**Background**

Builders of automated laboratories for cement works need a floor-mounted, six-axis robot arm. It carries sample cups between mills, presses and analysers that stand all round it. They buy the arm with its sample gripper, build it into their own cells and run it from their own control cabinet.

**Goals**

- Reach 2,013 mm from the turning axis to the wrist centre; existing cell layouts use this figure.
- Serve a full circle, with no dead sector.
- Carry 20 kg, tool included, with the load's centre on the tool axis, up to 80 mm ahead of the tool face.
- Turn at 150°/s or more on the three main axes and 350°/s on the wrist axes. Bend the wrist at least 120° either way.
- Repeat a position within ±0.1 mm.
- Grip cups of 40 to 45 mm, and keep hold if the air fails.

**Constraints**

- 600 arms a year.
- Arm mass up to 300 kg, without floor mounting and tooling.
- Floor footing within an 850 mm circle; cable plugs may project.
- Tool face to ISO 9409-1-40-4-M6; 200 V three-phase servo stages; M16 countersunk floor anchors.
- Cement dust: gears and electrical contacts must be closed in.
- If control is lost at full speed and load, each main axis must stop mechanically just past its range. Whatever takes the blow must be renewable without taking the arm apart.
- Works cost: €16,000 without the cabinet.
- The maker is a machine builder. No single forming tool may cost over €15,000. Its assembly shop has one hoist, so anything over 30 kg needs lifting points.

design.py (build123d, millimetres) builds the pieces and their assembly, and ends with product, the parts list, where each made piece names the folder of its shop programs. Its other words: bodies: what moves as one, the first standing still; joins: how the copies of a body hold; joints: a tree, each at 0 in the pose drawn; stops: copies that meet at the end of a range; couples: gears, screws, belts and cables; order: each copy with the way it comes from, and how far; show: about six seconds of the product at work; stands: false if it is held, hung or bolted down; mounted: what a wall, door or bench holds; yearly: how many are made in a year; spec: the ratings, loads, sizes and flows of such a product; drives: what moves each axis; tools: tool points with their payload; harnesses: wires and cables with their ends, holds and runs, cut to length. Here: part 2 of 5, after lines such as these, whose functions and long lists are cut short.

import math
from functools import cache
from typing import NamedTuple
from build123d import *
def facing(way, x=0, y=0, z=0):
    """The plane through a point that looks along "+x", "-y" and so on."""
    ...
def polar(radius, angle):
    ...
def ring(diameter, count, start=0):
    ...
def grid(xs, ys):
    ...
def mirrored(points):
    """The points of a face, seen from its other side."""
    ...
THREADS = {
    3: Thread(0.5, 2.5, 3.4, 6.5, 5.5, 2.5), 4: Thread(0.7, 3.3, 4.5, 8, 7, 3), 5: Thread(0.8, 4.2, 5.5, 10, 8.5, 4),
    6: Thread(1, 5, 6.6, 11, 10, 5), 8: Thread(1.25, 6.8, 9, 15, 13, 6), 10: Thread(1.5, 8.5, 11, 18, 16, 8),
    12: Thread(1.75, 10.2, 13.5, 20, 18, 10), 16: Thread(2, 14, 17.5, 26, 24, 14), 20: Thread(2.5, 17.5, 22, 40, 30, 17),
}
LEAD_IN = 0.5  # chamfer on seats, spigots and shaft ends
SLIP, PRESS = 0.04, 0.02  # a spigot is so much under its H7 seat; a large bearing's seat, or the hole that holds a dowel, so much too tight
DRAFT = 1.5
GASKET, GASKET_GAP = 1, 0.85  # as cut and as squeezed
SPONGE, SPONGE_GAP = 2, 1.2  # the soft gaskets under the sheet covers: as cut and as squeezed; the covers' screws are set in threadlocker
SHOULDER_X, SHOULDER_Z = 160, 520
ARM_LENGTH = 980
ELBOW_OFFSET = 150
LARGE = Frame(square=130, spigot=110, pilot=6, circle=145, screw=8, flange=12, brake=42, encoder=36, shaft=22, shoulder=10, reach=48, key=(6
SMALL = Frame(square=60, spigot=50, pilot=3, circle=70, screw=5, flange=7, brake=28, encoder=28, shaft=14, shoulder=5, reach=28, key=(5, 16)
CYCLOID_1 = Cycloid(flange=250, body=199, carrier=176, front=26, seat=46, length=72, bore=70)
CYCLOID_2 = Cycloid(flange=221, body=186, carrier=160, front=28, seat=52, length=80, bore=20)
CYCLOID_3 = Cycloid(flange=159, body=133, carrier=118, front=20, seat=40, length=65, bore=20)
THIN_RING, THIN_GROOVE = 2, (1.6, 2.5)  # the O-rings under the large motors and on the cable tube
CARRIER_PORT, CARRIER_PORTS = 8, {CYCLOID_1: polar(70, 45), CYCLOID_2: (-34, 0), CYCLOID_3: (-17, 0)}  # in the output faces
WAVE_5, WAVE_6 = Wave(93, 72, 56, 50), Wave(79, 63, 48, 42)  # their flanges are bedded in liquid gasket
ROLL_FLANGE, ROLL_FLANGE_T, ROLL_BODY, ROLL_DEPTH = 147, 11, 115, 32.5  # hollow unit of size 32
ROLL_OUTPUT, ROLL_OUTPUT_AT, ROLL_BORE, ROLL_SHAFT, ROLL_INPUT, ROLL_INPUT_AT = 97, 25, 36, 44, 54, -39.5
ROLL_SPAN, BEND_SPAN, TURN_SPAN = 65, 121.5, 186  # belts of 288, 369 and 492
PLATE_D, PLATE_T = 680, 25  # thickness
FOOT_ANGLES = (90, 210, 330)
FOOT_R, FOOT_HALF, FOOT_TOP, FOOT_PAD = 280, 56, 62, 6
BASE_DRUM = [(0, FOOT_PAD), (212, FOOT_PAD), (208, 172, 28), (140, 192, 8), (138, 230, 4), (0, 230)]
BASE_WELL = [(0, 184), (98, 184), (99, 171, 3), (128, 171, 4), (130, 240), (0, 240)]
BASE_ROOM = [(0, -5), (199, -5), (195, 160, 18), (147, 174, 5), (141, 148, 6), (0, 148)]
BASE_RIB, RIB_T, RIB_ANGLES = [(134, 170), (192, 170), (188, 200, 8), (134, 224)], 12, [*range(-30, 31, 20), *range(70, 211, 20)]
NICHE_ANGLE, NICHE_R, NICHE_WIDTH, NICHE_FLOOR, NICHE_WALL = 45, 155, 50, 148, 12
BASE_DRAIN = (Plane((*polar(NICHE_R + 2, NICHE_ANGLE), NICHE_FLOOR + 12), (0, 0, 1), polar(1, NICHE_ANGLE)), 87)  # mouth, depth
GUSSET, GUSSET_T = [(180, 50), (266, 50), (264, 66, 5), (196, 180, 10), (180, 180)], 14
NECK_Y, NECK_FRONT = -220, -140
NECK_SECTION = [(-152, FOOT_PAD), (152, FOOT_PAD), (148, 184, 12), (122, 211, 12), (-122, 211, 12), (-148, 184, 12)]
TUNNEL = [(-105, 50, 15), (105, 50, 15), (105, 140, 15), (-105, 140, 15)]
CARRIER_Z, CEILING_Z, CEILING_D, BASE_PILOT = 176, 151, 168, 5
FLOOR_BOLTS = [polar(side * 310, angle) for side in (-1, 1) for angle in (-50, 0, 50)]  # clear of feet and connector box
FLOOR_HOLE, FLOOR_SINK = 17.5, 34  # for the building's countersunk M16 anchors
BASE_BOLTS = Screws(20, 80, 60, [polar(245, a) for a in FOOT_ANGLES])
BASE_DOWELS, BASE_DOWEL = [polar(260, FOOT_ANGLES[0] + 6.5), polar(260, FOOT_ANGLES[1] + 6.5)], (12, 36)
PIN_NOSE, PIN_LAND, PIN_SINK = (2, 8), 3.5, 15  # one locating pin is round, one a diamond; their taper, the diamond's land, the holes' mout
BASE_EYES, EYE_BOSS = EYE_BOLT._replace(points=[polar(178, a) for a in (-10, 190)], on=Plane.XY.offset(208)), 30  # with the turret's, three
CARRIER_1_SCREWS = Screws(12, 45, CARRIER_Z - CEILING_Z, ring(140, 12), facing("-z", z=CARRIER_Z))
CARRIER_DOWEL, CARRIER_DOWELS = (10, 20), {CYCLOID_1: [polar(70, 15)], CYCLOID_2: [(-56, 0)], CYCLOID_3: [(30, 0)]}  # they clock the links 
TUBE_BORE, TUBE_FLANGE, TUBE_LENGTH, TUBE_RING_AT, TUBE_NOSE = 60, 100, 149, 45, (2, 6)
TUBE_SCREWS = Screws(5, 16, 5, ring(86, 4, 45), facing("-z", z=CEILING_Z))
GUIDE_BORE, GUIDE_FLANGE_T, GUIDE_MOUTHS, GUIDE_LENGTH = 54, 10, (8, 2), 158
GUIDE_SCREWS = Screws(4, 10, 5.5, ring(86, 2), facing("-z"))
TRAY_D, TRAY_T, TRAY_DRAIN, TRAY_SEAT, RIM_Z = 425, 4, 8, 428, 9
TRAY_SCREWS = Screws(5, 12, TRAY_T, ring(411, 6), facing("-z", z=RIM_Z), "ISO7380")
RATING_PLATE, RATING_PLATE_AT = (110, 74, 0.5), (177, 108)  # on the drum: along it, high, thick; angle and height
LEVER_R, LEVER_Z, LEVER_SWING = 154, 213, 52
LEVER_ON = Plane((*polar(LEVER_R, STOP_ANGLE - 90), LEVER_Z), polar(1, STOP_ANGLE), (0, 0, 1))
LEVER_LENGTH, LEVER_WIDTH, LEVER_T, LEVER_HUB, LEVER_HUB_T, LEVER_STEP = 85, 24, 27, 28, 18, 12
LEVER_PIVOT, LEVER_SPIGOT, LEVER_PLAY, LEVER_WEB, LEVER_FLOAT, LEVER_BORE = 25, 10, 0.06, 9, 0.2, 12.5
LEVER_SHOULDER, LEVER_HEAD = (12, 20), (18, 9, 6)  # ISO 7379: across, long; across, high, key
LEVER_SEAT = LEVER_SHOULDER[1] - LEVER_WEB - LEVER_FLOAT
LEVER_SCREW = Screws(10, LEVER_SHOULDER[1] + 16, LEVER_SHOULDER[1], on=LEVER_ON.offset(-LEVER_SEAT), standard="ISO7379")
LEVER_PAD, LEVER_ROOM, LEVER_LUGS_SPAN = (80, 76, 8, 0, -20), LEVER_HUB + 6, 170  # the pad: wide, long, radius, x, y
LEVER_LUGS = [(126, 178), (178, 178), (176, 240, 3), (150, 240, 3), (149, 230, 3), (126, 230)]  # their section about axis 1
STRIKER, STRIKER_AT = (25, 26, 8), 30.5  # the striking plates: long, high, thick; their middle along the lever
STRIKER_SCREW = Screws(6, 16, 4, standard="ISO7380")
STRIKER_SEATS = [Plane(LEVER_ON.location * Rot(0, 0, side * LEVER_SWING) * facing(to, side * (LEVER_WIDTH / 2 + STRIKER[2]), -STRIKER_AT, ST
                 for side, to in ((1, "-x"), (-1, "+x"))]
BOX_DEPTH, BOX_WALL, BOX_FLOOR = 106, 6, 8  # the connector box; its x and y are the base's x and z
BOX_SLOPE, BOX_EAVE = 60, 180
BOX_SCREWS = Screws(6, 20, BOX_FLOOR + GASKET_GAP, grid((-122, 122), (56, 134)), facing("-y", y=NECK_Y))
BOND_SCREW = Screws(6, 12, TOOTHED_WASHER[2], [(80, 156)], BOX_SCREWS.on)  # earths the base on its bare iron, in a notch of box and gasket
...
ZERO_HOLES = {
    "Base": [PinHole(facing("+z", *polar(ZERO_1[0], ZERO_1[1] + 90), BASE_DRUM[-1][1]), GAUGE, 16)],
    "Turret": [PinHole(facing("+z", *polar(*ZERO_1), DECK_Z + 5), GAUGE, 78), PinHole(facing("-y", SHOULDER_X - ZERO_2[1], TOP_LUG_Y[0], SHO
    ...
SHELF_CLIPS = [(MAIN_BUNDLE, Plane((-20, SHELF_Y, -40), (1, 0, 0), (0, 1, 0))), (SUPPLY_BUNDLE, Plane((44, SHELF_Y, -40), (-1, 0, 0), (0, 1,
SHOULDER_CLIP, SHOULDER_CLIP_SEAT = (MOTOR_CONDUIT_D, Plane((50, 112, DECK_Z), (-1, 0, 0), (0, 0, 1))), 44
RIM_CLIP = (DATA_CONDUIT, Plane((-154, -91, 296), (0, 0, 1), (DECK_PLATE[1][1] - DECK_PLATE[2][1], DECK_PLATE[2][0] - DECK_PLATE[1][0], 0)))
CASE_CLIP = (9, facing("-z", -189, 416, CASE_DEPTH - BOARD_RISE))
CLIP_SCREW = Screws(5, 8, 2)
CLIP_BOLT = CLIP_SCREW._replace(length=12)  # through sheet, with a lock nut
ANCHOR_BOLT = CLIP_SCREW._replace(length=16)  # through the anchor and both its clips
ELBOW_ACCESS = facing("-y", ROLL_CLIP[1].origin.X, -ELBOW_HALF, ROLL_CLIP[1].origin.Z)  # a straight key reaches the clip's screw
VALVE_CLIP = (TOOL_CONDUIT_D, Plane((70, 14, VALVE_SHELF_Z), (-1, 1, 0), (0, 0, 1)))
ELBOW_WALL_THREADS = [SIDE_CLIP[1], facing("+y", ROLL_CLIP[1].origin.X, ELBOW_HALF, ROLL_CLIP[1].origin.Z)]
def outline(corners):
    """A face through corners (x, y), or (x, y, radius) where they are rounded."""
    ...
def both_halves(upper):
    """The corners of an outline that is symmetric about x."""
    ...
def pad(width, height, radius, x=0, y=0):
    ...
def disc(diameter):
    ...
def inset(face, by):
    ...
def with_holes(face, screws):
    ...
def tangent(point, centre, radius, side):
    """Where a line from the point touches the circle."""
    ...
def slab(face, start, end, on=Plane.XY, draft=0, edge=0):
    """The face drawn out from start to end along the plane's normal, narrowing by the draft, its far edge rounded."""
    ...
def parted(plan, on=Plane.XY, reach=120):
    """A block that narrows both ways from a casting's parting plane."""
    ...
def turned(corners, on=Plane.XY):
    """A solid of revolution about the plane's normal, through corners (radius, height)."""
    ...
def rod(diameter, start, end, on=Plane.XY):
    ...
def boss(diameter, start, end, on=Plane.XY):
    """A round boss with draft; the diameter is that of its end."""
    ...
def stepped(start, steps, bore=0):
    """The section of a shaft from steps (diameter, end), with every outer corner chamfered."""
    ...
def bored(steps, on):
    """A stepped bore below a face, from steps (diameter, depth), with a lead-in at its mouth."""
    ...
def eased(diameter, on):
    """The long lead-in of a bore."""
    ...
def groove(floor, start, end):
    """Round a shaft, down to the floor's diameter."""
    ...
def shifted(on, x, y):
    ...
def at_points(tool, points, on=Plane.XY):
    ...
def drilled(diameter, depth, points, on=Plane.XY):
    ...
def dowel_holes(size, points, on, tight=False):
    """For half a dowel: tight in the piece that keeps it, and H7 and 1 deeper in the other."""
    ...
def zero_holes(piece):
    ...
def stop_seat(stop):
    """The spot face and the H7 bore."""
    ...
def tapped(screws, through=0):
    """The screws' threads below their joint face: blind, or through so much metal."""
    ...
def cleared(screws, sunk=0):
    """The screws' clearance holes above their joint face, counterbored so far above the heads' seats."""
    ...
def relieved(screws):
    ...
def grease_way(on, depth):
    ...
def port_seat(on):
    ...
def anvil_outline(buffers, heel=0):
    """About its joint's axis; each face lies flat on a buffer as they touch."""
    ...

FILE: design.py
def keyway_top(shaft, key):
    return shaft / 2 + 0.4 * key[0] + 0.3


def keyed_bore(shaft, key, start, end):
    return [rod(shaft, start, end), slab(pad(keyway_top(shaft, key), key[0], 0, keyway_top(shaft, key) / 2), start, end)]


def hexagon(across, start, end):
    return slab(outline(ring(across / math.cos(math.pi / 6), 6)), start, end)


def cut(*tools):
    """Takes solids, or lists of them, from the part that is being built."""
    for tool in tools:
        add(tool, mode=Mode.SUBTRACT)


def blend(casting, radius, above=-math.inf):
    """Rounds the inside corners that the last feature left."""
    fillet(casting.edges(Select.NEW).filter_by(lambda edge: edge.center().Z > above), radius)


def involute_gear(teeth):
    """A spur gear's outline, 20 degrees, with a tooth on +x."""
    pitch = GEAR_MODULE * teeth / 2
    base, root, tip = pitch * math.cos(math.radians(20)), pitch - 1.25 * GEAR_MODULE, pitch + GEAR_MODULE

    def roll(radius):
        angle = math.acos(min(base / radius, 1))
        return math.tan(angle) - angle

    def flank(radius, middle, side):
        return polar(radius, middle + side * math.degrees((math.pi * GEAR_MODULE / 2 - BACKLASH) / (2 * pitch) + roll(pitch) - roll(radius)))

    low = max(base, root)
    with BuildSketch() as face:
        edges = []
        for middle in (360 * k / teeth for k in range(teeth)):
            for side in (-1, 1):
                edges.append(Edge.make_three_point_arc(*(flank(r, middle, side) for r in (low, pitch, tip))))
                if low > root:
                    edges.append(Edge.make_line(flank(root, middle, side), flank(low, middle, side)))
            edges.append(Edge.make_three_point_arc(flank(tip, middle, -1), polar(tip, middle), flank(tip, middle, 1)))
            edges.append(Edge.make_line(flank(root, middle, 1), flank(root, middle + 360 / teeth, -1)))
        make_face(edges)
    return face.sketch


def bent_section(thickness, back, angle, leg):
    """A sheet's section: it comes along +x from -back, lying on y = 0, and at x = 0 turns down by the angle, on a radius of its thickness."""
    centre, way = Vector(0, -thickness), Vector(*polar(leg, -angle))
    inner, outer = (centre + Vector(*polar(r, 90 - angle)) for r in (thickness, 2 * thickness))
    with BuildSketch() as face:
        with BuildLine():
            Polyline((0, 0), (-back, 0), (-back, thickness), (0, thickness))
            RadiusArc((0, thickness), outer, 2 * thickness)
            Polyline(outer, outer + way, inner + way, inner)
            RadiusArc((0, 0), inner, thickness)
        make_face()
    return face.sketch


# ================================================================ base
def make_floor_plate():
    with BuildPart() as plate:
        add(rod(PLATE_D, 0, PLATE_T))
        with Locations(*[(x, y, PLATE_T) for x, y in FLOOR_BOLTS]):
            CounterSinkHole(FLOOR_HOLE / 2, FLOOR_SINK / 2, counter_sink_angle=90)
        cut(tapped(BASE_BOLTS.at(Plane.XY.offset(PLATE_T)), through=PLATE_T))
        cut(at_points(rod(BASE_DOWEL[0] - PRESS, 0, PLATE_T), BASE_DOWELS))
    return plate.part


def base_foot():
    plan = outline([(180, -FOOT_HALF), (FOOT_R, -FOOT_HALF, 16), (FOOT_R, FOOT_HALF, 16), (180, FOOT_HALF)])
    with BuildPart() as gussets:
        add(slab(outline(GUSSET), -FOOT_HALF, FOOT_HALF, Plane.XZ))
        add([slab(pad(120, GUSSET_T + 2, 0, 220, side * (FOOT_HALF - 10)), 50, 190, draft=1) for side in (-1, 1)], mode=Mode.INTERSECT)
    with BuildPart() as foot:
        add(slab(plan, FOOT_PAD, FOOT_TOP, draft=DRAFT))
        add(slab(pad(62, 96, 26, FOOT_R - 34), FOOT_PAD, -3, draft=2 * DRAFT))
        add(gussets.part)
    return foot.part


def niche(wall=0):
    plan = pad(90 + 5 * wall, NICHE_WIDTH + 2 * wall, 10 + wall, NICHE_R + 45)
    return slab(plan, BASE_DRUM[-1][1], NICHE_FLOOR - wall, draft=DRAFT, edge=4).rotate(Axis.Z, NICHE_ANGLE)


def lever_lugs():
    """Cast as one ridge, through which the lever's notch is milled."""
    with BuildPart() as ridge:
        add(turned(LEVER_LUGS))
        add(slab(pad(LEVER_LUGS_SPAN, LEVER_R, 0), -40, 40, LEVER_ON, 2 * DRAFT), mode=Mode.INTERSECT)
    return ridge.part


def lever_flank(along, aside=0):
    """A point of the flank that lies on a striking plate when the lever has swung to +x, or so far beside it."""
    return tuple(Vector(LEVER_WIDTH / 2 + aside, -along).rotate(Axis.Z, LEVER_SWING))[:2]


def lever_notch():
    """Its flanks are the seats of the striking plates."""
    corners = [(*lever_flank(12, STRIKER[2]), 6), lever_flank(2 * LEVER_LENGTH, STRIKER[2])]
    with BuildSketch() as face:
        add(outline([*corners, *[(-x, *rest) for x, *rest in corners[::-1]]]))
        add(disc(LEVER_ROOM))
    return face.sketch


@cache
def base_body():
    """The base as cast, without its hollow."""
    with BuildPart() as rib:
        add(slab(outline(BASE_RIB), -RIB_T, RIB_T, Plane.XZ))
        add(slab(pad(100, RIB_T + 2, 0, 165), 170, 230, draft=2), mode=Mode.INTERSECT)
    with BuildPart() as neck:
        add(slab(outline(NECK_SECTION), 0, FOOT_R, Plane.XZ))
        add(slab(outline([(NECK_FRONT + 5, 0), (NECK_Y - 5.5, 0), (NECK_Y - 1.5, 220), (NECK_FRONT, 220)]), -160, 160, Plane.YZ), mode=Mode.INTERSECT)
    foot = base_foot()
    with BuildPart() as body:
        add(turned(BASE_DRUM))
        add([foot.rotate(Axis.Z, angle) for angle in FOOT_ANGLES])
        add([rib.part.rotate(Axis.Z, angle) for angle in RIB_ANGLES])
        blend(body, 4)
        add(neck.part)
        add([slab(pad(*LEVER_PAD), -10, 3, LEVER_ON, 2 * DRAFT), lever_lugs()])
        add([*at_points(boss(EYE_BOSS, -36, 0), BASE_EYES.points, BASE_EYES.on), boss(GAUGE_BOSS, -44, 0, ZERO_HOLES["Base"][0].on)])
        cut(turned(BASE_WELL), niche())
    return body.part


def base_room():
    with BuildPart() as room:
        add(turned(BASE_ROOM))
        add(slab(outline(TUNNEL), 150, -NECK_Y + 7, Plane.XZ))
        cut(niche(NICHE_WALL))
    return room.part


BASE_PORT = facing("+z", *CARRIER_PORTS[CYCLOID_1], CARRIER_Z)
BASE_PORT_DEPTH = CARRIER_Z - BASE_DRAIN[0].origin.Z + 1


def make_base():
    seat = Plane.XY.offset(CARRIER_Z + BASE_PILOT)
    with BuildPart() as base:
        add(base_body())
        cut(base_room(), rod(PLATE_D, 0, 10, BOX_SCREWS.on))
        cut(rod(PLATE_D, -10, 0), rod(CEILING_D, 100, CEILING_Z), rod(220, 0, 10, seat), slab(lever_notch(), 0, LEVER_T + 3, LEVER_ON))
        cut(bored([(CYCLOID_1.carrier, BASE_PILOT), (CYCLOID_1.bore, 40)], seat))
        cut(cleared(CARRIER_1_SCREWS), tapped(TUBE_SCREWS), cleared(BASE_BOLTS, sunk=10), at_points(rod(BASE_DOWEL[0], 0, FOOT_TOP), BASE_DOWELS))
        cut(eased(CYCLOID_1.bore, TUBE_SCREWS.on), tapped(BOX_SCREWS), tapped(BOND_SCREW), tapped(LEVER_SCREW), bored([(LEVER_PIVOT, LEVER_SEAT)], LEVER_ON))
        cut(at_points(turned([(0, 0), (PIN_SINK / 2, 0), (0, PIN_SINK / 2)]), BASE_DOWELS), dowel_holes(CARRIER_DOWEL, mirrored(CARRIER_DOWELS[CYCLOID_1]), -CARRIER_1_SCREWS.on))
        cut(tapped(BASE_EYES), zero_holes("Base"), rod(TRAY_SEAT, 0, RIM_Z), tapped(TRAY_SCREWS))
        cut(grease_way(*BASE_DRAIN), port_seat(BASE_PORT), drilled(CARRIER_PORT, BASE_PORT_DEPTH, [(0, 0)], BASE_PORT))
        cut(*[tapped(STRIKER_SCREW.at(seat)) for seat in STRIKER_SEATS])
    return base.part


def make_base_tray():
    with BuildPart() as tray:
        add(rod(TRAY_D, 0, TRAY_T))
        cut(cleared(TRAY_SCREWS.at(Plane.XY)), rod(TRAY_DRAIN, 0, TRAY_T))
    return tray.part


DRUM_LEAN = math.degrees(math.atan2(BASE_DRUM[1][0] - BASE_DRUM[2][0], BASE_DRUM[2][1] - FOOT_PAD))
RATING_PLATE_R = BASE_DRUM[1][0] - (RATING_PLATE_AT[1] - FOOT_PAD) * math.tan(math.radians(DRUM_LEAN))
RATING_PLATE_ANGLE = math.degrees(RATING_PLATE[0] / (RATING_PLATE_R + RATING_PLATE[2] / 2))


def make_rating_plate():
    """Rolled to the drum: it starts along +x and curves down."""
    _, high, thick = RATING_PLATE
    with BuildPart() as plate:
        with BuildSketch(Plane.YZ) as section:
            add(pad(high, thick, 0, 0, thick / 2))
        revolve(section.sketch, Axis((0, 0, -RATING_PLATE_R), (0, 1, 0)), RATING_PLATE_ANGLE)
    return plate.part


def lever_outline():
    with BuildSketch() as face:
        Circle(LEVER_HUB / 2)
        add(pad(LEVER_WIDTH, LEVER_LENGTH, 4, 0, -LEVER_LENGTH / 2))
        fillet(face.vertices().filter_by(lambda v: -LEVER_HUB / 2 < v.Y < -5), 10)
    return face.sketch


def make_striking_plate():
    long, high, thick = STRIKER
    with BuildPart() as plate:
        add(slab(pad(long, high, 0), 0, thick))
        cut(cleared(STRIKER_SCREW, sunk=thick))
    return plate.part


def make_stop_lever():
    with BuildPart() as lever:
        add(slab(lever_outline(), 0, LEVER_T))
        add(rod(LEVER_PIVOT - LEVER_PLAY, -LEVER_SPIGOT, 0))
        cut(slab(pad(2 * LEVER_HUB, LEVER_HUB, 0, 0, LEVER_HUB / 2 - LEVER_STEP), LEVER_HUB_T, LEVER_T))
        cut(rod(LEVER_BORE, -LEVER_SPIGOT, LEVER_WEB), rod(LEVER_HEAD[0] + 2, LEVER_WEB, LEVER_T))
    return lever.part


TUBE_GROOVE = (CYCLOID_1.bore - 2 * THIN_GROOVE[0], TUBE_RING_AT - THIN_GROOVE[1] / 2, TUBE_RING_AT + THIN_GROOVE[1] / 2)


def cable_tube_section():
    """Its tapered nose opens the seal's lip."""
    *corners, (radius, _), _, bore = stepped(-TUBE_SCREWS.grip, [(TUBE_FLANGE, 0), (CYCLOID_1.bore - SLIP, TUBE_LENGTH)], TUBE_BORE)
    return [*corners, (radius, TUBE_LENGTH - TUBE_NOSE[1]), (radius - TUBE_NOSE[0], TUBE_LENGTH), bore]


def make_cable_tube():
    with BuildPart() as tube:
        add(turned(cable_tube_section()))
        cut(cleared(TUBE_SCREWS.at(facing("-z"))), groove(*TUBE_GROOVE))
        cut([bored([(TUBE_BORE, 2)], end) for end in (facing("-z", z=-TUBE_SCREWS.grip), facing("+z", z=TUBE_LENGTH))])
        cut(tapped(GUIDE_SCREWS.at(facing("-z", z=-TUBE_SCREWS.grip)), through=TUBE_SCREWS.grip))
    return tube.part


def tube_liner_section():
    first, *corners, last = stepped(-GUIDE_FLANGE_T, [(TUBE_FLANGE + 4, 0), (TUBE_BORE - 0.3, GUIDE_LENGTH)], GUIDE_BORE)
    return [(*first, GUIDE_MOUTHS[0]), *corners, (*last, GUIDE_MOUTHS[1])]


def make_tube_liner():
    """Its flange buries the heads of the tube's screws."""
    with BuildPart() as liner:
        add(turned(tube_liner_section()))
        cut(cleared(GUIDE_SCREWS, sunk=GUIDE_FLANGE_T), at_points(rod(THREADS[TUBE_SCREWS.m].counterbore, -GUIDE_FLANGE_T, 0), TUBE_SCREWS.points))
    return liner.part


def roof(below=0):
    """What lies above the connector box's sloping roof."""
    on = Plane((0, BOX_EAVE, BOX_DEPTH), (1, 0, 0), (0, *polar(1, 90 - BOX_SLOPE)))
    return slab(pad(400, 300, 0), -below, 100, on)


@cache
def connector_box_body():
    with BuildPart() as body:
        add(slab(outline(NECK_SECTION), -2, BOX_DEPTH + 2, draft=1))
        cut(roof())
    return body.part


def connector_box_room():
    with BuildPart() as room:
        add(slab(inset(outline(NECK_SECTION), BOX_WALL), BOX_FLOOR, BOX_DEPTH + 3, draft=1))
        cut(roof(BOX_WALL))
        cut([slab(pad(36, 16, 7, x + math.copysign(10, x), y), 0, BOX_DEPTH + 5) for x, y in PANEL_SCREWS.points])
        add(slab(outline(BOX_WINDOW), -3, BOX_FLOOR + 1))
    return room.part


def make_connector_box():
    with BuildPart() as box:
        add(connector_box_body())
        add(slab(pad(400, 500, 0), 0, BOX_DEPTH), mode=Mode.INTERSECT)
        cut(connector_box_room())
        cut(cleared(BOX_SCREWS.at(Plane.XY.offset(-GASKET_GAP))), tapped(PANEL_SCREWS))
        cut(*[tapped(screws, through=BOX_FLOOR) for screws in (BATTERY_SCREWS, SHELF_SCREWS, EARTH_BAR_SCREWS)])
    return box.part


def gasket(outside, inside, screws, thickness=GASKET):
    with BuildPart() as part:
        with BuildSketch():
            add(with_holes(outside, screws))
            add(inside, mode=Mode.SUBTRACT)
        extrude(amount=thickness)
    return part.part


def rim_gasket(face, width, screws, thickness=GASKET):
    """A strip along the face's edge, with a lug for each screw."""
    with BuildSketch() as inside:
        add(inset(face, width))
        for point in screws.points:
            SlotCenterPoint(face.wire().closest_points(point)[0], point, 14, mode=Mode.SUBTRACT)
    return gasket(face, inside.sketch, screws, thickness)


def make_box_gasket():
    return gasket(inset(outline(NECK_SECTION), 1), outline(BOX_WINDOW), BOX_SCREWS)


PANEL_BEND = BOX_EAVE - PANEL_T * math.tan(math.radians(BOX_SLOPE / 2)) + 1.8  # where the lip's bend begins


def panel_outline():
    return outline([(-PANEL_FOOT, PANEL_LOW, 4), (PANEL_FOOT, PANEL_LOW, 4), (PANEL_HALF, PANEL_BEND), (-PANEL_HALF, PANEL_BEND)])


def make_panel_gasket():
    return rim_gasket(panel_outline(), BOX_WALL + 1, PANEL_SCREWS, SPONGE)


def panel_face():
    with BuildSketch() as face:
        add(panel_outline())
        with Locations(*HOOD_SOCKETS):
            RectangleRounded(*HOOD_CUTOUT, 2, mode=Mode.SUBTRACT)
        for diameter, points in ((20, [USER_SOCKET]), (14, [AIR_INLET]), (BLANK_HOLE, BLANK_PLUGS), (THREADS[5].clearance, PANEL_SCREWS.points)):
            with Locations(*points):
                Circle(diameter / 2, mode=Mode.SUBTRACT)
    return face.sketch


def make_connector_panel():
    lip = Plane((0, PANEL_BEND, -PANEL_T), (1, 0, 0), (0, *polar(1, 90 - BOX_SLOPE)))
    with BuildPart() as panel:
        add(slab(panel_face(), 0, PANEL_T))
        add(slab(bent_section(PANEL_T, 1, BOX_SLOPE, PANEL_LIP), -PANEL_HALF, PANEL_HALF, facing("+x", y=PANEL_BEND)))
        cut([slab(outline([(side * PANEL_HALF, PANEL_SHOULDER), (side * PANEL_HALF, PANEL_LIP), (side * PANEL_LIP_HALF, PANEL_LIP)]), 0, 10, lip) for side in (-1, 1)])
        cut(tapped(HOOD_SCREWS, through=PANEL_T), at_points(rod(6, 0, PANEL_T), [EARTH_STUD]))
    return panel.part


def make_cable_shelf():
    bend = SHELF_Y - 2 * SHELF_T
    with BuildPart() as shelf:
        add(slab(bent_section(SHELF_T, bend - SHELF_LOW, 90, SHELF_REACH), -SHELF_HALF, SHELF_HALF, facing("+x", y=bend, z=BOX_FLOOR)))
        cut(cleared(SHELF_SCREWS), *[tapped(CLIP_SCREW.at(on), through=SHELF_T) for _, on in SHELF_CLIPS])
    return shelf.part


def tunnel_way(k):
    bundle, on = SHELF_CLIPS[k]
    x, y, _ = on.from_local_coords(clip_centre(bundle))
    return x, y + TUNNEL_SEAL_RISE


def make_tunnel_seal():
    """It is slid onto the shelf, and goes round the bundles by two slits, which shut as it is squeezed into the cast tunnel."""
    high = TUNNEL[2][1] - TUNNEL[0][1]
    with BuildPart() as seal:
        add(slab(inset(outline(TUNNEL), -2), 0, TUNNEL_SEAL_T))
        cut(slab(pad(2 * SHELF_HALF, SHELF_T, 0, 0, SHELF_Y - SHELF_T / 2), 0, TUNNEL_SEAL_T))
        for k, (bundle, _) in enumerate(SHELF_CLIPS):
            cut(*[at_points(tool, [tunnel_way(k)]) for tool in (rod(bundle - 0.5, 0, TUNNEL_SEAL_T), slab(pad(SLIT, high, 0, 0, high / 2), 0, TUNNEL_SEAL_T))])
    return seal.part


# ================================================================ turret
def deck_wing(plan, underside):
    """A part of the deck; top and underside have their draft from y = 0."""
    with BuildPart() as wing:
        add(slab(plan, underside - 5, DECK_Z + 10))
        section = [(-190, underside + 3.5), (0, underside), (190, underside + 3.5), (190, DECK_Z + 2), (0, DECK_Z + 5.5), (-190, DECK_Z + 2)]
        add(slab(outline(section), -250, 250, Plane.YZ), mode=Mode.INTERSECT)
    return wing.part

def bracket_outline():
    centre = (SHOULDER_X, SHOULDER_Z)
    with BuildSketch() as face:
        add(outline([*BRACKET_FOOT, tangent(BRACKET_FOOT[-1], centre, BOSS_R, 1), tangent(BRACKET_FOOT[0], centre, BOSS_R, -1)]))
        with Locations(Location(centre, -90)):
            Circle(BOSS_R)
    return face.sketch


@cache
def turret_body():
    """The turret as cast, without its gear rooms; it parts on y = 0."""
    axis = facing("+y", SHOULDER_X, 0, SHOULDER_Z)
    lug = pad(*TOP_LUG, 6, SHOULDER_X, TOP_LUG_Z - TOP_LUG[1] / 2)
    with BuildPart() as body:
        for y in BRACKET_Y:
            add(slab(bracket_outline(), 0, -y, Plane.XZ, DRAFT, edge=6))
        cut(slab(outline(BRACKET_POCKET), -BRACKET_Y[1] - 1, -8, Plane.XZ, 2, edge=6))
        add([slab(lug, 0, -y, Plane.XZ, DRAFT, edge=3) for y in TOP_LUG_Y])
        add(boss(CYCLOID_2.flange + 3, 0, CASE_2_SCREWS.on.origin.Y - 3, axis))
        blend(body, 3)
        add(slab(anvil_outline(BUFFERS[2], ANVIL_HEEL), 0, BUFFERS[2].high - BUFFERS[2].top, facing("-y", SHOULDER_X, 0, SHOULDER_Z), 1))
        blend(body, 3)
        add(boss(MOTOR_2_BOSS, 50, MOTOR_2_Y + 3, axis))
        blend(body, 3)
        add([deck_wing(disc(DECK_FLANGE), CASE_Z - 5), deck_wing(disc(DECK_D), DECK_UNDERSIDE)])
        add([deck_wing(outline(plan), underside) for plan, underside in ((DECK_PLATE, 287), (MOTOR_PAD, 278), (PINION_CASE, PINION_CASE_Z))])
        for x in (62, 108):  # ribs under the shoulder
            with BuildSketch(Plane.XZ.offset(10)):
                add(pad(16, 110, 4, x, 345))
            with BuildSketch(Plane.XZ.offset(62)):
                add(pad(13, 18, 4, x, 301))
            loft()
        cut(slab(pad(*RIM_RECESS), DECK_D / 2, -RIM_RECESS_Y, Plane.XZ, 2))
    return body.part


DECK_SEATS = [(DECK_BORES[k][0], CASE_1_SCREWS.on.offset(-DECK_BORES[k - 1][1] if k else 0)) for k in (0, 2, 3)]  # of reducer, bearing and seal


def make_turret():
    reducer = CASE_2_SCREWS.on
    with BuildPart() as turret:
        add(turret_body())
        cut(slab(outline(DECK_FACED), DECK_Z, DECK_Z + 10), rod(DECK_FLANGE + 8, 0, 10, CASE_1_SCREWS.on), stop_seat(STOP_1))
        cut(rod(CYCLOID_2.flange + 12, 0, 10, reducer), rod(MOTOR_2_BOSS + 18, 0, 10, MOTOR_2_FACE))
        cut(bored(DECK_BORES, CASE_1_SCREWS.on), bored(PINION_BORES, MOTOR_1_FACE))
        cut(turned(SHOULDER_ROOM, -reducer), bored([(CYCLOID_2.body, SHOULDER_SEAT)], reducer), bored(MOTOR_SEAT, MOTOR_2_FACE))
        cut(tapped(CASE_1_SCREWS), tapped(CASE_2_SCREWS), tapped(LARGE_MOTOR_SCREWS.at(MOTOR_1_FACE)), tapped(LARGE_MOTOR_SCREWS.at(MOTOR_2_FACE)))
        cut(tapped(CLAMP_SCREWS.at(DECK_CLAMP)), tapped(DOME_SCREWS.at(Plane.XY.offset(DECK_Z))), cleared(CASE_SCREWS, sunk=8))
        cut(relieved(CASE_SCREWS), tapped(ANCHOR_SCREWS), tapped(TURRET_EARTH_SCREW), [grease_way(*way) for way in TURRET_GREASE])
        cut([eased(*seat) for seat in DECK_SEATS], eased(CYCLOID_2.body, reducer), tapped(TURRET_EYE), zero_holes("Turret"), tapped(STOP_THREAD, through=STOP_WALL + 1))
        cut(tapped(DECK_EYE), rod(LEVER_ROOM, CASE_Z - DECK_Z, 10, LEVER_WAY))
        cut(rod(SHOULDER_CLIP_SEAT, 0, 10, SHOULDER_CLIP[1]), *[tapped(CLIP_SCREW.at(on)) for _, on in (SHOULDER_CLIP, RIM_CLIP)])
    return turret.part


def stop_pin_section():
    return stepped(0, [(STOP_1.pin - SLIP, STOP_1.length)])


def make_stop_1_pin():
    """Normalised S355J2, never cold-drawn or hardened: in a crash it bends and still holds."""
    with BuildPart() as pin:
        add(turned(stop_pin_section()))
        cut(tapped(PULLER_THREAD), groove(*STOP_GROOVE))
    return pin.part


def make_centre_gear():
    with BuildPart() as gear:
        add(slab(involute_gear(GEAR_TEETH), 0, GEAR_WIDTH))
        cut(*[bored([(GEAR_BORE, GEAR_WIDTH)], side) for side in (facing("-z"), facing("+z", z=GEAR_WIDTH))], cleared(GEAR_SCREWS.at(Plane.XY), sunk=GEAR_WIDTH))
    return gear.part


PINION_LENGTH = LARGE.reach - LARGE.shoulder + 1


def make_pinion():
    with BuildPart() as pinion:
        add(rod(PINION_HUB, 0, PINION_LENGTH))
        add(slab(involute_gear(PINION_TEETH), PINION_LENGTH - PINION_WIDTH, PINION_LENGTH))
        cut(bored([(LARGE.shaft, 2)], facing("-z")), keyed_bore(LARGE.shaft, LARGE.key, 0, PINION_LENGTH))
    return pinion.part


def make_cable_anchor():
    rear, foot_end, leg_end = ANCHOR_X
    with BuildPart() as anchor:
        add(slab(bent_section(ANCHOR_T, ANCHOR_FOOT, 90, ANCHOR_LEG), -foot_end, -rear, facing("-x", 0, -1.5 * ANCHOR_T, ANCHOR_T)))
        add(slab(pad(leg_end - rear, ANCHOR_LEG, 0, (leg_end + rear) / 2, ANCHOR_BOLT_Z), -ANCHOR_T / 2, ANCHOR_T / 2, Plane.XZ))
        cut(cleared(ANCHOR_SCREWS.at(Plane.XY)), rod(THREADS[ANCHOR_BOLT.m].clearance, -ANCHOR_T, ANCHOR_T, facing("+y", ANCHOR_BOLT_X, 0, ANCHOR_BOLT_Z)))
    return anchor.part


def make_conduit_clamp():
    across, along, high = CLAMP
    with BuildPart() as half:
        add(slab(pad(across, along, 6), 0, high))
        cut([rod(CONDUIT_D, -along, along, facing("+y", side * CONDUIT_PITCH / 2, 0, high)) for side in (-1, 1)], cleared(CLAMP_SCREWS))
    return half.part


def cover_room(face, depth, draft, edge, wall, screws, lug):
    """The hollow of a cast cover with 2 of stock on its rim; lugs for its screws stand in from the wall."""
    with BuildPart() as room:
        add(slab(inset(face, wall), -2, depth - wall, draft=draft, edge=edge - wall))
        for point in screws.points:
            with BuildSketch(mode=Mode.PRIVATE) as plan:
                SlotCenterPoint(face.wire().closest_points(point)[0], point, lug)
            cut(slab(plan.sketch, depth, -3, draft=DRAFT))
    return room.part


def cable_hood_body():
    return slab(outline(DOME), -2, DOME_HEIGHT, draft=DOME_DRAFT, edge=DOME_ROUND)


def cable_hood_room():
    with BuildPart() as room:
        add(cover_room(outline(DOME), DOME_HEIGHT, DOME_DRAFT, DOME_ROUND, DOME_WALL, DOME_SCREWS, 17))
        for place, angle, width, height in DOME_MOUTHS:
            arch = outline([(-width / 2 - 2, -2), (width / 2 + 2, -2), (width / 2, height, 11), (-width / 2, height, 11)])
            add(slab(arch, -18, 18, Plane(Location(place, angle) * Rot(90, 0, 0))))
    return room.part


def make_cable_hood():
    with BuildPart() as hood:
        add(cable_hood_body())
        cut(cable_hood_room(), rod(500, -5, 0), cleared(DOME_SCREWS, sunk=30))
    return hood.part


def case_outline(low, high, radius, proud=0):
    return pad(CASE_RIGHT - CASE_LEFT + 2 * proud, high - low, radius, (CASE_LEFT + CASE_RIGHT) / 2, (low + high) / 2)


def board_case_body():
    """The upright case as cast: a tub that is open toward the left, at z = 0."""
    with BuildPart() as body:
        add(slab(case_outline(DECK_Z - 1, CASE_TOP, 15), -2, CASE_DEPTH, draft=1, edge=12))
        for low, high in ((DECK_Z - 4, CASE_BANDS[0]), (CASE_BANDS[1], CASE_TOP + 2)):
            add(slab(case_outline(low, high, 9, proud=2), -2, CASE_DEPTH + 2, draft=1, edge=6))
        add(slab(case_outline(*CASE_PANEL), CASE_DEPTH - 1, CASE_DEPTH + 2, draft=30))
    return body.part


def board_case_room():
    with BuildPart() as room:
        add(slab(case_outline(DECK_Z + CASE_SOLE, CASE_TOP - CASE_WALL, 12, -CASE_WALL), -2, CASE_DEPTH - CASE_WALL, draft=DRAFT, edge=8))
        cut(at_points(turned([(0, -2), (CASE_COLUMN[0], -2), (CASE_COLUMN[1], CASE_DEPTH), (0, CASE_DEPTH)]), mirrored(CASE_LID_SCREWS.points)))
        cut(at_points(boss(9, -BOARD_RISE, 0), BOARD_SCREWS.points, BOARD_SCREWS.on), boss(14, -BOARD_RISE, 0, CASE_CLIP[1]))
    return room.part


SOLE_THREADS = CASE_SCREWS.at(Plane((0, DECK_Z, CASE_Y), (1, 0, 0), (0, -1, 0)))


def make_board_case():
    with BuildPart() as case:
        add(board_case_body())
        cut(board_case_room(), slab(pad(600, 1500, 0), -5, 0), slab(pad(600, 600, 0), 0, 10, SOLE_THREADS.on))
        cut(tapped(SOLE_THREADS, through=CASE_SOLE + 8), tapped(CASE_LID_SCREWS), tapped(BOARD_SCREWS), tapped(CLIP_SCREW.at(CASE_CLIP[1])))
        cut(rod(CASE_BUSH[0], -16, 3, CASE_INLET), rod(GLAND_THREAD, -16, 0, CASE_GLAND), tapped(CASE_BLANKS, through=CASE_WALL + 4))
    return case.part


def lid_outline():
    return case_outline(DECK_Z + 2, CASE_TOP, 8)


def make_case_lid():
    with BuildPart() as lid:
        add(slab(lid_outline(), -CASE_LID_SCREWS.grip, -SPONGE_GAP))
        cut(cleared(CASE_LID_SCREWS), rod(LID_HOLE, 0, CASE_LID_T, LID_BUSH))
    return lid.part


def make_lid_gasket():
    return rim_gasket(lid_outline(), CASE_WALL + 1, CASE_LID_SCREWS._replace(points=mirrored(CASE_LID_SCREWS.points)), SPONGE)


def make_encoder_board():
    with BuildPart() as board:
        add(slab(pad(*BOARD[:2], 0), 0, BOARD[2]))
        cut(at_points(rod(3.2, 0, BOARD[2]), BOARD_SCREWS.points))
    return board.part


# ================================================================ lower arm
def arm_outline(less=0):
    large, small = (r - less for r in ARM_RADII)
    lean = math.degrees(math.acos((large - small) / ARM_LENGTH))
    (x0, z0), (x1, z1) = polar(large, lean), polar(small, lean)
    with BuildSketch() as face:
        with BuildLine():
            ThreePointArc((x0, z0), (-large, 0), (x0, -z0))
            Line((x0, -z0), (ARM_LENGTH + x1, -z1))
            ThreePointArc((ARM_LENGTH + x1, -z1), (ARM_LENGTH + small, 0), (ARM_LENGTH + x1, z1))
            Line((ARM_LENGTH + x1, z1), (x0, z0))
        make_face()
    return face.sketch


def arm_beam(less=0):
    """The tapering beam: full and round outside, flat toward the joints."""
    with BuildPart() as beam:
        add(slab(arm_outline(less), -ARM_PARTING, -ARM_OUTER - less, Plane.XZ, 6, edge=30 - less))
        add(slab(arm_outline(less), -ARM_PARTING, -ARM_INNER + less, Plane.XZ, 3, edge=17 - less))
    return beam.part


def lug_outline(buffers):
    """The root of a buffers' lug as cast, in the arm's x and z."""
    corners = [polar(radius, angle) for side, angle in zip((1, -1), buffers.angles) for radius in buffers.lug[::side]]
    return inset(outline([(buffers.x + x, z) for x, z in corners]), -LUG_STOCK)


def seat_tracks(buffers):
    """For each buffer's seat, the floor under it."""
    return [Plane(seat.origin + seat.z_dir * buffers.cutter / 2 - Vector(0, buffers.high / 2 + 1), seat.x_dir, (0, 1, 0)) for seat in buffers.seats]


def anvil_way(wall=0):
    inner, outer, floor = ANVIL_WAY
    top, low = ARM_INNER + 1, floor - wall
    return turned([(inner - wall - 1, top), (inner - wall, low, 4 + wall), (outer + wall, low, 4 + wall), (outer + wall + 1, top)], facing("+y", ARM_LENGTH))


@cache
def lower_arm_body():
    with BuildPart() as body:
        add(arm_beam())
        add(boss(184, 30, -HUB_PILOT - 3, CARRIER_2_SCREWS.on))
        blend(body, 8)
        add(boss(138, 15, -HUB_PILOT - 3, CARRIER_3_SCREWS.on))
        blend(body, 3)
        cut(anvil_way())
        for buffers in BUFFERS.values():
            add(slab(lug_outline(buffers), -ARM_PARTING, -buffers.top - 3, Plane.XZ, 1))
            blend(body, 2.5)
        add([slab(pad(CLAMP[0] + 6, CLAMP[1] + 6, 9), -14, 3, on, 2 * DRAFT) for on in ARM_CLAMPS])
        blend(body, 5)
        add(at_points(boss(20, -10, 2), ARM_BOSSES.points, ARM_BOSSES.on) + at_points(boss(15, -10, 2), SMALL_BOSSES.points, SMALL_BOSSES.on))
        blend(body, 4)
        add([slab(outline(ARM_LUG), -ARM_PARTING, -ARM_PARTING + reach, Plane.XZ, 2 * DRAFT) for reach in (-10, 20)])
    return body.part


def screw_groove(size, x, top=ARM_OUTER - 1):
    """The cast groove round a hub's middle, with 3 of stock on its floor."""
    inner, outer, floor = size
    return turned([(0, -ARM_OUTER - 7), (inner - 2, -ARM_OUTER - 7, 4), (inner, 3 - floor), (outer, 3 - floor), (outer + 2, -top), (0, -top)], facing("-y", x))


@cache
def lower_arm_room():
    with BuildPart() as room:
        add(arm_beam(ARM_WALL))
        cut(rod(200, 0, 200, facing("-y")), rod(156, 0, 200, facing("-y", ARM_LENGTH)))
        cut(at_points(rod(20, -24, 0), ARM_BOSSES.points, ARM_BOSSES.on), slab(lug_outline(BUFFERS[2]), -ARM_INNER, -ARM_OUTER, Plane.XZ), anvil_way(ARM_WALL))
        add([screw_groove(GROOVE_2, 0), screw_groove(GROOVE_3, ARM_LENGTH)])
        add(slab(pad(56, 76, 14, 86), 118, -ARM_OUTER - ARM_WALL - 1, Plane.XZ))  # the core leaves through these windows
        add(slab(pad(56, 60, 14, ARM_LENGTH - 64), 131, -ARM_OUTER - ARM_WALL - 1, Plane.XZ))
    return room.part


def hub_pocket():
    """A rib in it carries the grease way."""
    with BuildPart() as pocket:
        add(turned([(0, -10), (46, -10), (42, 82, 10), (0, 82)], CARRIER_2_SCREWS.on))
        cut(slab(pad(40, 22, 10, CARRIER_PORTS[CYCLOID_2][0] - 9), -11, 83, CARRIER_2_SCREWS.on))
    return pocket.part


ARM_PORTS = [shifted(-screws.on, *CARRIER_PORTS[size]) for screws, size in ARM_HUBS.values()]


def make_lower_arm():
    with BuildPart() as arm:
        add(lower_arm_body())
        cut(lower_arm_room(), hub_pocket())
        for screws, size in ARM_HUBS.values():
            face, (washer_d, washer_t) = (-screws.on).offset(HUB_PILOT), screws.washer
            cut(rod(size.carrier + 30, 0, 5, face), bored([(size.carrier, HUB_PILOT)], face), cleared(screws), relieved(screws))
            cut(at_points(rod(washer_d + WASHER_ROOM, screws.grip - washer_t, screws.grip), screws.points, screws.on))
            cut(drilled(CARRIER_DOWEL[0], CARRIER_DOWEL[1] / 2 + 2, mirrored(CARRIER_DOWELS[size]), -screws.on))
        for buffers in BUFFERS.values():
            with BuildSketch(mode=Mode.PRIVATE) as track:
                SlotCenterToCenter(buffers.wide, buffers.cutter)
            cut(slab(lug_outline(buffers), -buffers.top, -buffers.top - 5, Plane.XZ), [slab(track.sketch, 0, buffers.high + 5, on) for on in seat_tracks(buffers)])
            cut(*[tapped(buffers.screws.at(seat)) for seat in buffers.seats])
        cut([grease_way(*way) for way in ARM_GREASE], [port_seat(on) for on in ARM_PORTS], zero_holes("Lower arm"))
        for on in ARM_CLAMPS:
            cut(slab(pad(CLAMP[0] + 10, CLAMP[1] + 10, 0), 0, 5, on), tapped(CLAMP_SCREWS.at(on)))
        cut(at_points(rod(24, 0, 5), ARM_BOSSES.points + SMALL_BOSSES.points, ARM_BOSSES.on), tapped(ARM_BOSSES), tapped(SMALL_BOSSES), tapped(LIFTING_THREAD))
    return arm.part


# ================================================================ elbow
@cache
def elbow_housing_body():
    """The housing as cast; it parts at ELBOW_PARTING, where box, lobe and web are widest."""
    with BuildSketch() as ear:
        SlotCenterPoint(Vector(ZERO_3) * 0.9, ZERO_3, GAUGE_BOSS)
    with BuildPart() as body:
        add(slab(outline(ELBOW_SECTION), ELBOW_REAR - 6, ELBOW_FRONT + 6, Plane.YZ))
        add(parted(pad(ELBOW_FRONT - ELBOW_REAR + 10, 600, 0, (ELBOW_FRONT + ELBOW_REAR) / 2), facing("+y", y=ELBOW_PARTING), 140), mode=Mode.INTERSECT)
        add(turned([(0, -ELBOW_HALF - 2), (LOBE_R - 1, -ELBOW_HALF - 2, 5), (LOBE_R, ELBOW_PARTING), (85, MOTOR_3_Y + 3), (0, MOTOR_3_Y + 3)], facing("+y")))
        add(slab(outline(ELBOW_WEB), -ELBOW_PARTING, -ELBOW_CLAMP.origin.Y, Plane.XZ, DRAFT))
        add(slab(anvil_outline(BUFFERS[3]), -ELBOW_PARTING, BUFFERS[3].high - BUFFERS[3].top, Plane.XZ, 1))
        blend(body, 3)
        add(at_points(boss(22, -6, 2), BRACKET_SCREWS.points, BRACKET_SCREWS.on))
        add(slab(pad(32, 14, 3, LAMP_AT[0], LAMP_Z - 3), -ELBOW_PARTING, -52, Plane.XZ, 1))
        add(slab(pad(*ELBOW_LUG, 6, ELBOW_EYE.on.origin.X, ELBOW_EYE.on.origin.Z + 4 - ELBOW_LUG[1] / 2), -ELBOW_PARTING, -19, Plane.XZ, DRAFT))
        add([slab(ear.sketch, -ELBOW_PARTING, end, Plane.XZ, DRAFT) for end in (ELBOW_HALF, ELBOW_HALF - 30)])
        cut(slab(pad(*ELBOW_RECESS), ELBOW_HALF + 1, ELBOW_HALF - 2, Plane.XZ, 30))
    return body.part


@cache
def elbow_housing_room():
    x, y, length, width = ELBOW_INLET
    with BuildPart() as room:
        add(slab(inset(outline(ELBOW_SECTION), ELBOW_WALL), ELBOW_REAR + 22, ELBOW_FRONT - 28, Plane.YZ))
        add(slab(outline(ELBOW_MOUTH), ELBOW_REAR - 6, ELBOW_FRONT + 6, Plane.YZ))
        cut(turned([(0, -80), (91, -80), (91, -46, 6), (70, -26), (0, -26)], facing("+y")))
        add(slab(pad(length, width, 14, x, y), 66, 90))
    return room.part


def make_elbow_housing():
    reducer = CASE_3_SCREWS.on
    with BuildPart() as housing:
        add(elbow_housing_body())
        cut(elbow_housing_room(), turned(ELBOW_ROOM, -reducer))
        cut(slab(pad(200, 220, 0, 0, 170), 0, 10, BULKHEAD_SCREWS.on), slab(pad(200, 220, 0, 0, -170), 0, 10, REAR_SCREWS.on))
        cut(slab(pad(200, 200, 0, 0, 100 - MOTOR_3_TOP), 0, 5, MOTOR_3_FACE), bored(MOTOR_SEAT, MOTOR_3_FACE))
        cut(rod(CYCLOID_3.flange + 3, 0, 30, reducer), bored([(CYCLOID_3.body, ELBOW_SEAT)], reducer), eased(CYCLOID_3.body, reducer))
        cut(at_points(rod(26, 0, 5), BRACKET_SCREWS.points, BRACKET_SCREWS.on), slab(pad(40, 160, 0, LAMP_AT[0]), 0, 10, LAMP_SCREWS.on))
        cut(tapped(CASE_3_SCREWS), tapped(LARGE_MOTOR_SCREWS.at(MOTOR_3_FACE)), tapped(BULKHEAD_SCREWS), tapped(REAR_SCREWS))
        cut(dowel_holes(DOWEL, BULKHEAD_DOWELS, BULKHEAD_SCREWS.on, tight=True), zero_holes("Elbow housing"))
        cut(tapped(CLAMP_SCREWS.at(ELBOW_CLAMP), through=ELBOW_CLAMP.origin.Y - ELBOW_PARTING), tapped(BRACKET_SCREWS, through=12), tapped(LAMP_SCREWS, through=18))
        cut([rod(hole, -ELBOW_WALL - 1, 2, on) for hole, on in ((GLAND_THREAD, MOTOR_GLAND), (SMALL_GLAND_THREAD, ENCODER_GLAND), (ACCESS_D, ELBOW_ACCESS))])
        for _, on in TOP_GLANDS.values():
            cut(rod(GLAND_SEAT, 0, 5, on), rod(SMALL_GLAND_THREAD, -ELBOW_WALL - 1, 0, on))
        cut(cleared(PLUG_TRAY_SCREWS), tapped(ELBOW_BAR_SCREWS, through=ELBOW_WALL))
        cut(*[tapped(CLIP_SCREW.at(on), through=ELBOW_WALL) for on in ELBOW_WALL_THREADS])
        cut([grease_way(*way) for way in ELBOW_GREASE])
        cut(slab(pad(50, 170, 0), 0, 10, ELBOW_EYE.on), tapped(ELBOW_EYE))
    return housing.part


INLET_WAYS = [(ELBOW_CLAMP.origin.X + side * CONDUIT_PITCH / 2, ELBOW_CLAMP.origin.Y + CLAMP[2]) for side in (-1, 1)]


def make_inlet_seal():
    """It goes round the bundles by two slits, which shut as it is squeezed into the cast inlet."""
    x, y, length, width = ELBOW_INLET
    with BuildPart() as seal:
        add(slab(pad(length + 2, width + 2, 15, x, y), 0, INLET_SEAL_T))
        cut([rod(hole, 0, INLET_SEAL_T, Plane(Pos(*point))) for hole, point in zip(INLET_HOLES, INLET_WAYS)])
        cut(at_points(slab(pad(SLIT, width, 0, 0, -width / 2), 0, INLET_SEAL_T), INLET_WAYS))
    return seal.part


TIE_HOLES = [(x, PLUG_TRAY_FACE.origin.Y - y + side * TIE_SPAN / 2) for x, y in grid((-TIE_X, TIE_X), PLUGS_Y.values()) for side in (-1, 1)]  # along the tray, and out from its flange
PLUG_TRAY_THREADS = PLUG_TRAY_SCREWS.at(Plane.XY.offset(PLUG_TRAY_T))


def make_plug_tray():
    """It lies on z = 0 with its flange; the tray turns down."""
    with BuildPart() as tray:
        add(slab(bent_section(PLUG_TRAY_T, PLUG_TRAY_FLANGE, 90, PLUG_TRAY_REACH), -PLUG_TRAY_HALF, PLUG_TRAY_HALF, facing("+x")))
        cut(tapped(PLUG_TRAY_THREADS, through=PLUG_TRAY_T), at_points(rod(TIE_HOLE, PLUG_TRAY_T, 2 * PLUG_TRAY_T), TIE_HOLES, facing("+y")))
    return tray.part


def make_serial_plate():
    with BuildPart() as plate:
        add(slab(pad(*SERIAL_PLATE[:2], 2), 0, SERIAL_PLATE[2]))
    return plate.part


def from_behind(corners):
    return outline([(-y, z, radius) for y, z, radius in corners])


def rear_cover_body(less=0):
    """A shallow cover whose back is arched from top to bottom."""
    with BuildPart() as body:
        add(slab(inset(from_behind(ELBOW_SECTION), less) if less else from_behind(ELBOW_SECTION), -2, REAR_DEPTH + 5, draft=3))
        add(rod(2 * (REAR_ARCH - less), -100, 100, facing("+x", 0, 160, REAR_DEPTH - REAR_ARCH)), mode=Mode.INTERSECT)
        fillet(body.faces().sort_by(Axis.Z)[-1].edges(), REAR_ROUND - less)
    return body.part


def rear_cover_room():
    with BuildPart() as room:
        add(rear_cover_body(REAR_WALL))
        cut([slab(pad(36, 36, 9, y + math.copysign(9, y), z + math.copysign(9, z - ELBOW_OFFSET)), REAR_DEPTH, -3, draft=2) for y, z in ELBOW_CORNERS])
    return room.part


REAR_COVER_SCREWS = REAR_SCREWS._replace(points=ELBOW_CORNERS, on=Plane.XY.offset(-GASKET_GAP))

def make_rear_cover():
    with BuildPart() as cover:
        add(rear_cover_body())
        cut(rear_cover_room(), rod(700, -5, 0), cleared(REAR_COVER_SCREWS, sunk=30))
    return cover.part


def make_rear_gasket():
    return gasket(from_behind(ELBOW_SECTION), from_behind(ELBOW_MOUTH), REAR_COVER_SCREWS)


BULKHEAD_SEAT = facing("+z", 0, ELBOW_OFFSET, BULKHEAD_T)
SADDLE_THREADS = PLATE_SCREWS.at(SADDLE_SCREWS.on.offset(SADDLE_T))


def make_bulkhead():
    with BuildPart() as plate:
        add(slab(outline(ELBOW_SECTION), 0, BULKHEAD_T))
        cut(bored([(ROLL_BODY, BULKHEAD_T)], BULKHEAD_SEAT), tapped(ROLL_SCREWS.at(BULKHEAD_SEAT), through=BULKHEAD_T))
        cut(cleared(BULKHEAD_SCREWS.at(Plane.XY), sunk=BULKHEAD_T), tapped(SADDLE_SCREWS))
        cut(dowel_holes(DOWEL, mirrored(BULKHEAD_DOWELS), facing("-z")), zero_holes("Bulkhead"))
    return plate.part


def saddle_outline():
    outside, inside = ([(-x, *rest) for x, *rest in half[::-1]] for half in (SADDLE_OUTSIDE, SADDLE_INSIDE))
    return outline([*SADDLE_OUTSIDE, *outside, *inside, *SADDLE_INSIDE])


def make_motor_saddle():
    with BuildPart() as saddle:
        add(slab(saddle_outline(), -SADDLE_T, 0))
        cut(cleared(SADDLE_SCREWS, sunk=SADDLE_T), tapped(SADDLE_THREADS))
        cut(at_points(rod(TIP_ROOM[0], -TIP_ROOM[1], 0), TIP_ROOMS, SADDLE_THREADS.on))
    return saddle.part


def motor_plate_face():
    with BuildSketch() as face:
        add(outline(MOTOR_PLATE))
        Circle(SMALL.spigot / 2 + 0.2, mode=Mode.SUBTRACT)
        with Locations(*PLATE_SCREWS.points):
            SlotCenterToCenter(MOTOR_SLIDE, THREADS[4].clearance, mode=Mode.SUBTRACT)
    return face.sketch


def make_motor_plate():
    with BuildPart() as plate:
        add(slab(motor_plate_face(), 0, MOTOR_PLATE_T))
        cut(tapped(SMALL_MOTOR_SCREWS, through=MOTOR_PLATE_T))
    return plate.part


VALVE_SHELF_HOLES = [screws._replace(grip=VALVE_T, on=facing("+y", x, VALVE_SHELF_Z - VALVE_T, VALVE_Y - y)) for screws, (x, y, *_) in ((VALVE_SCREWS, VALVES_AT), (CLIP_BOLT, VALVE_CLIP[1].origin))]


def make_valve_bracket():
    """It lies on z = 0 with its side; the shelf turns down."""
    rear, front = VALVE_BRACKET[0][0], VALVE_BRACKET[-1][0]
    with BuildPart() as bracket:
        add(slab(outline(VALVE_BRACKET), 0, VALVE_T))
        add(slab(bent_section(VALVE_T, 1, 90, VALVE_SHELF), rear, front, facing("+x", y=VALVE_SHELF_Z - 2 * VALVE_T)))
        cut(cleared(BRACKET_SCREWS.at(Plane.XY)), *map(cleared, VALVE_SHELF_HOLES), tapped(TYPE_PLATE_SCREWS, through=VALVE_T))
    return bracket.part


def type_plate_face():
    return with_holes(pad(*TYPE_PLATE[:2], 2), TYPE_PLATE_SCREWS)


def make_type_plate():
    with BuildPart() as plate:
        add(slab(type_plate_face(), 0, TYPE_PLATE[2]))
    return plate.part


def make_lamp_bracket():
    with BuildPart() as bracket:
        add(slab(pad(28, LAMP_AT[1] + 16, 6, LAMP_AT[0], LAMP_AT[1] / 2 + 8), 0, LAMP_T))
        cut(cleared(LAMP_SCREWS.at(Plane.XY)), at_points(rod(16.4, 0, LAMP_T), [LAMP_AT]))
    return bracket.part


# ================================================================ forearm
DRUM_BORES = [(ROLL_FLANGE + 2, DRUM_FACE - 3 - DRUM_REAR), (ROLL_OUTPUT, DRUM_FACE - DRUM_REAR), (LINER_D, DRUM_FACE + DRUM_WEB - DRUM_REAR)]
DRUM_FRONT_BORES = [(DRUM_SEAT, SPIGOT + 1), (DRUM_SEAT - 4, DRUM_FRONT - DRUM_FACE - DRUM_WEB)]


def make_roll_drum():
    with BuildPart() as drum:
        add(turned([(0, DRUM_REAR), (DRUM_RADII[0], DRUM_REAR), (DRUM_RADII[0], DRUM_FACE + DRUM_WEB), (DRUM_RADII[1], DRUM_FRONT), (0, DRUM_FRONT)]))
        cut(bored(DRUM_BORES, facing("-z", z=DRUM_REAR)), bored(DRUM_FRONT_BORES, FOREARM_SCREWS.on))
        cut(cleared(DRUM_SCREWS), tapped(FOREARM_SCREWS), tapped(LINER_SCREWS, through=DRUM_WEB))
        cut(dowel_holes(DOWEL, DRUM_DOWEL, FOREARM_SCREWS.on, tight=True), zero_holes("Roll drum"))
    return drum.part


def liner_section():
    return stepped(-LINER_LENGTH, [(LINER_D - 0.9, -DRUM_WEB), (LINER_D - 0.1, 0), (LINER_FLANGE, LINER_SCREWS.grip)], LINER_BORE)


def make_roll_liner():
    with BuildPart() as liner:
        add(turned(liner_section()))
        cut(cleared(LINER_SCREWS.at(Plane.XY)))
    return liner.part


def forearm_ends():
    """The corners of the two spigots."""
    rear, front = (DRUM_SEAT - DRUM_PLAY) / 2, (FORK_SEAT - SLIP) / 2
    start, end = DRUM_FRONT - SPIGOT, TUBE_FRONT + SPIGOT
    return [(0, start), (rear - LEAD_IN, start), (rear, start + LEAD_IN), (rear, DRUM_FRONT)], [(front, TUBE_FRONT), (front, end - LEAD_IN), (front - LEAD_IN, end), (0, end)]


def make_forearm_tube():
    rear, front = forearm_ends()
    with BuildPart() as tube:
        add(turned([*rear, *FOREARM, *front]))
        cut(turned([(0, FOREARM_ROOM[0][1]), *FOREARM_ROOM, (0, FOREARM_ROOM[-1][1])]))
        cut(bored([(BUSH[0], TUBE_FRONT + SPIGOT - BUSH_AT)], Plane.XY.offset(TUBE_FRONT + SPIGOT)))
        cut(cleared(FOREARM_SCREWS, sunk=25), tapped(FORK_SCREWS.at(Plane.XY.offset(TUBE_FRONT))))
        cut(dowel_holes(DOWEL, DRUM_DOWEL, -FOREARM_SCREWS.on), dowel_holes(DOWEL, FORK_DOWEL, Plane.XY.offset(TUBE_FRONT), tight=True))
    return tube.part


def make_cable_bush():
    """It goes round the bundle by a slit, which shuts as it is squeezed into the forearm tube."""
    with BuildPart() as bush:
        add(rod(BUSH[0] + 0.6, 0, BUSH[2]))
        cut(rod(BUSH[1], 0, BUSH[2]), slab(pad(SLIT, BUSH[0], 0, 0, -BUSH[0] / 2), 0, BUSH[2]))
    return bush.part


# ================================================================ wrist
def fork_outline():
    nose = tangent(FORK_SIDE[-1], (0, 0), FORK_NOSE, -1)
    with BuildSketch() as face:
        add(outline(both_halves([(*FORK_SIDE[0], 300), *FORK_SIDE[1:], nose])))
        with Locations(Rot(0, 0, 180)):
            Circle(FORK_NOSE)
    return face.sketch


@cache
def wrist_fork_body():
    """The fork as cast, without its gap and its motor room; it parts on z = 0."""
    with BuildPart() as body:
        add(slab(fork_outline(), -FORK_HALF - 5, FORK_HALF + 5, Plane.XZ))
        with BuildSketch(Plane.YZ.offset(FORK_REAR - 5)):
            Ellipse(FORK_HALF - 0.5, FORK_HALF)
        with BuildSketch(Plane.YZ.offset(-190)):
            Ellipse(FORK_HALF - 0.5, 60)
        loft()
        blend(body, 8)
        add(parted(pad(2 * (4 - FORK_REAR), 2 * (FORK_HALF + 4), 0)), mode=Mode.INTERSECT)
    return body.part


@cache
def wrist_fork_room():
    with BuildPart() as room:
        add(slab(outline(both_halves(FORK_ROOM)), -FORK_GAP, FORK_GAP, Plane.XZ))
        add(slab(inset(pad(*FORK_WINDOW), WINDOW_STOCK), -FORK_HALF - 5, FORK_HALF + 5, Plane.XZ))
        add(rod(BUSH[0], FORK_REAR - 5, -204, Plane.YZ))
        add(slab(outline(both_halves([(-238, 26), (-226, 44, 6), (-200, 46)])), -7, 7, Plane.XZ))  # the motors' wires pass here
    return room.part


def fork_gap():
    with BuildPart() as gap:
        add(slab(outline(both_halves([*CROTCH[1:], (90, CROTCH[-1][1])])), -34, 34, Plane.XZ))
        add(slab(pad(90 - CROTCH[0][0], 2 * FORK_GAP, 5, (90 + CROTCH[0][0]) / 2), -CROTCH[-1][1], CROTCH[-1][1]))
    return gap.part


FORK_SIDES = [(facing("-y", y=-FORK_HALF), BEND_SPAN), (facing("+y", y=FORK_HALF), TURN_SPAN)]
FORK_PLATE_THREADS = PLATE_SCREWS._replace(length=PLATE_SCREWS.length + 2)


def make_wrist_fork():
    cheek = FORK_HALF - FORK_GAP
    with BuildPart() as fork:
        add(wrist_fork_body())
        cut(wrist_fork_room(), fork_gap(), rod(130, -5, 0, FORK_SCREWS.on), bored([(FORK_SEAT, SPIGOT + 1)], -FORK_SCREWS.on))
        for side, span in FORK_SIDES:
            cut(slab(pad(600, 200, 0), 0, 5, side), tapped(COVER_SCREWS.at(side)), tapped(FORK_PLATE_THREADS.at(shifted(side, -span, 0))))
        cut(bored([(WAVE_5.body, cheek)], CASE_5_SCREWS.on), tapped(CASE_5_SCREWS, through=cheek))
        cut(bored([(JOURNAL_PILOT, cheek)], JOURNAL_SCREWS.on), tapped(JOURNAL_SCREWS, through=cheek))
        cut(cleared(FORK_SCREWS, sunk=ACCESS_X - FORK_REAR - FORK_SCREWS.grip + 1), dowel_holes(DOWEL, FORK_DOWEL, -FORK_SCREWS.on))
        cut(slab(pad(*FORK_WINDOW), -FORK_HALF, FORK_HALF, Plane.XZ), zero_holes("Wrist fork"), tapped(FORK_EARTH_SCREW, through=cheek))
    return fork.part
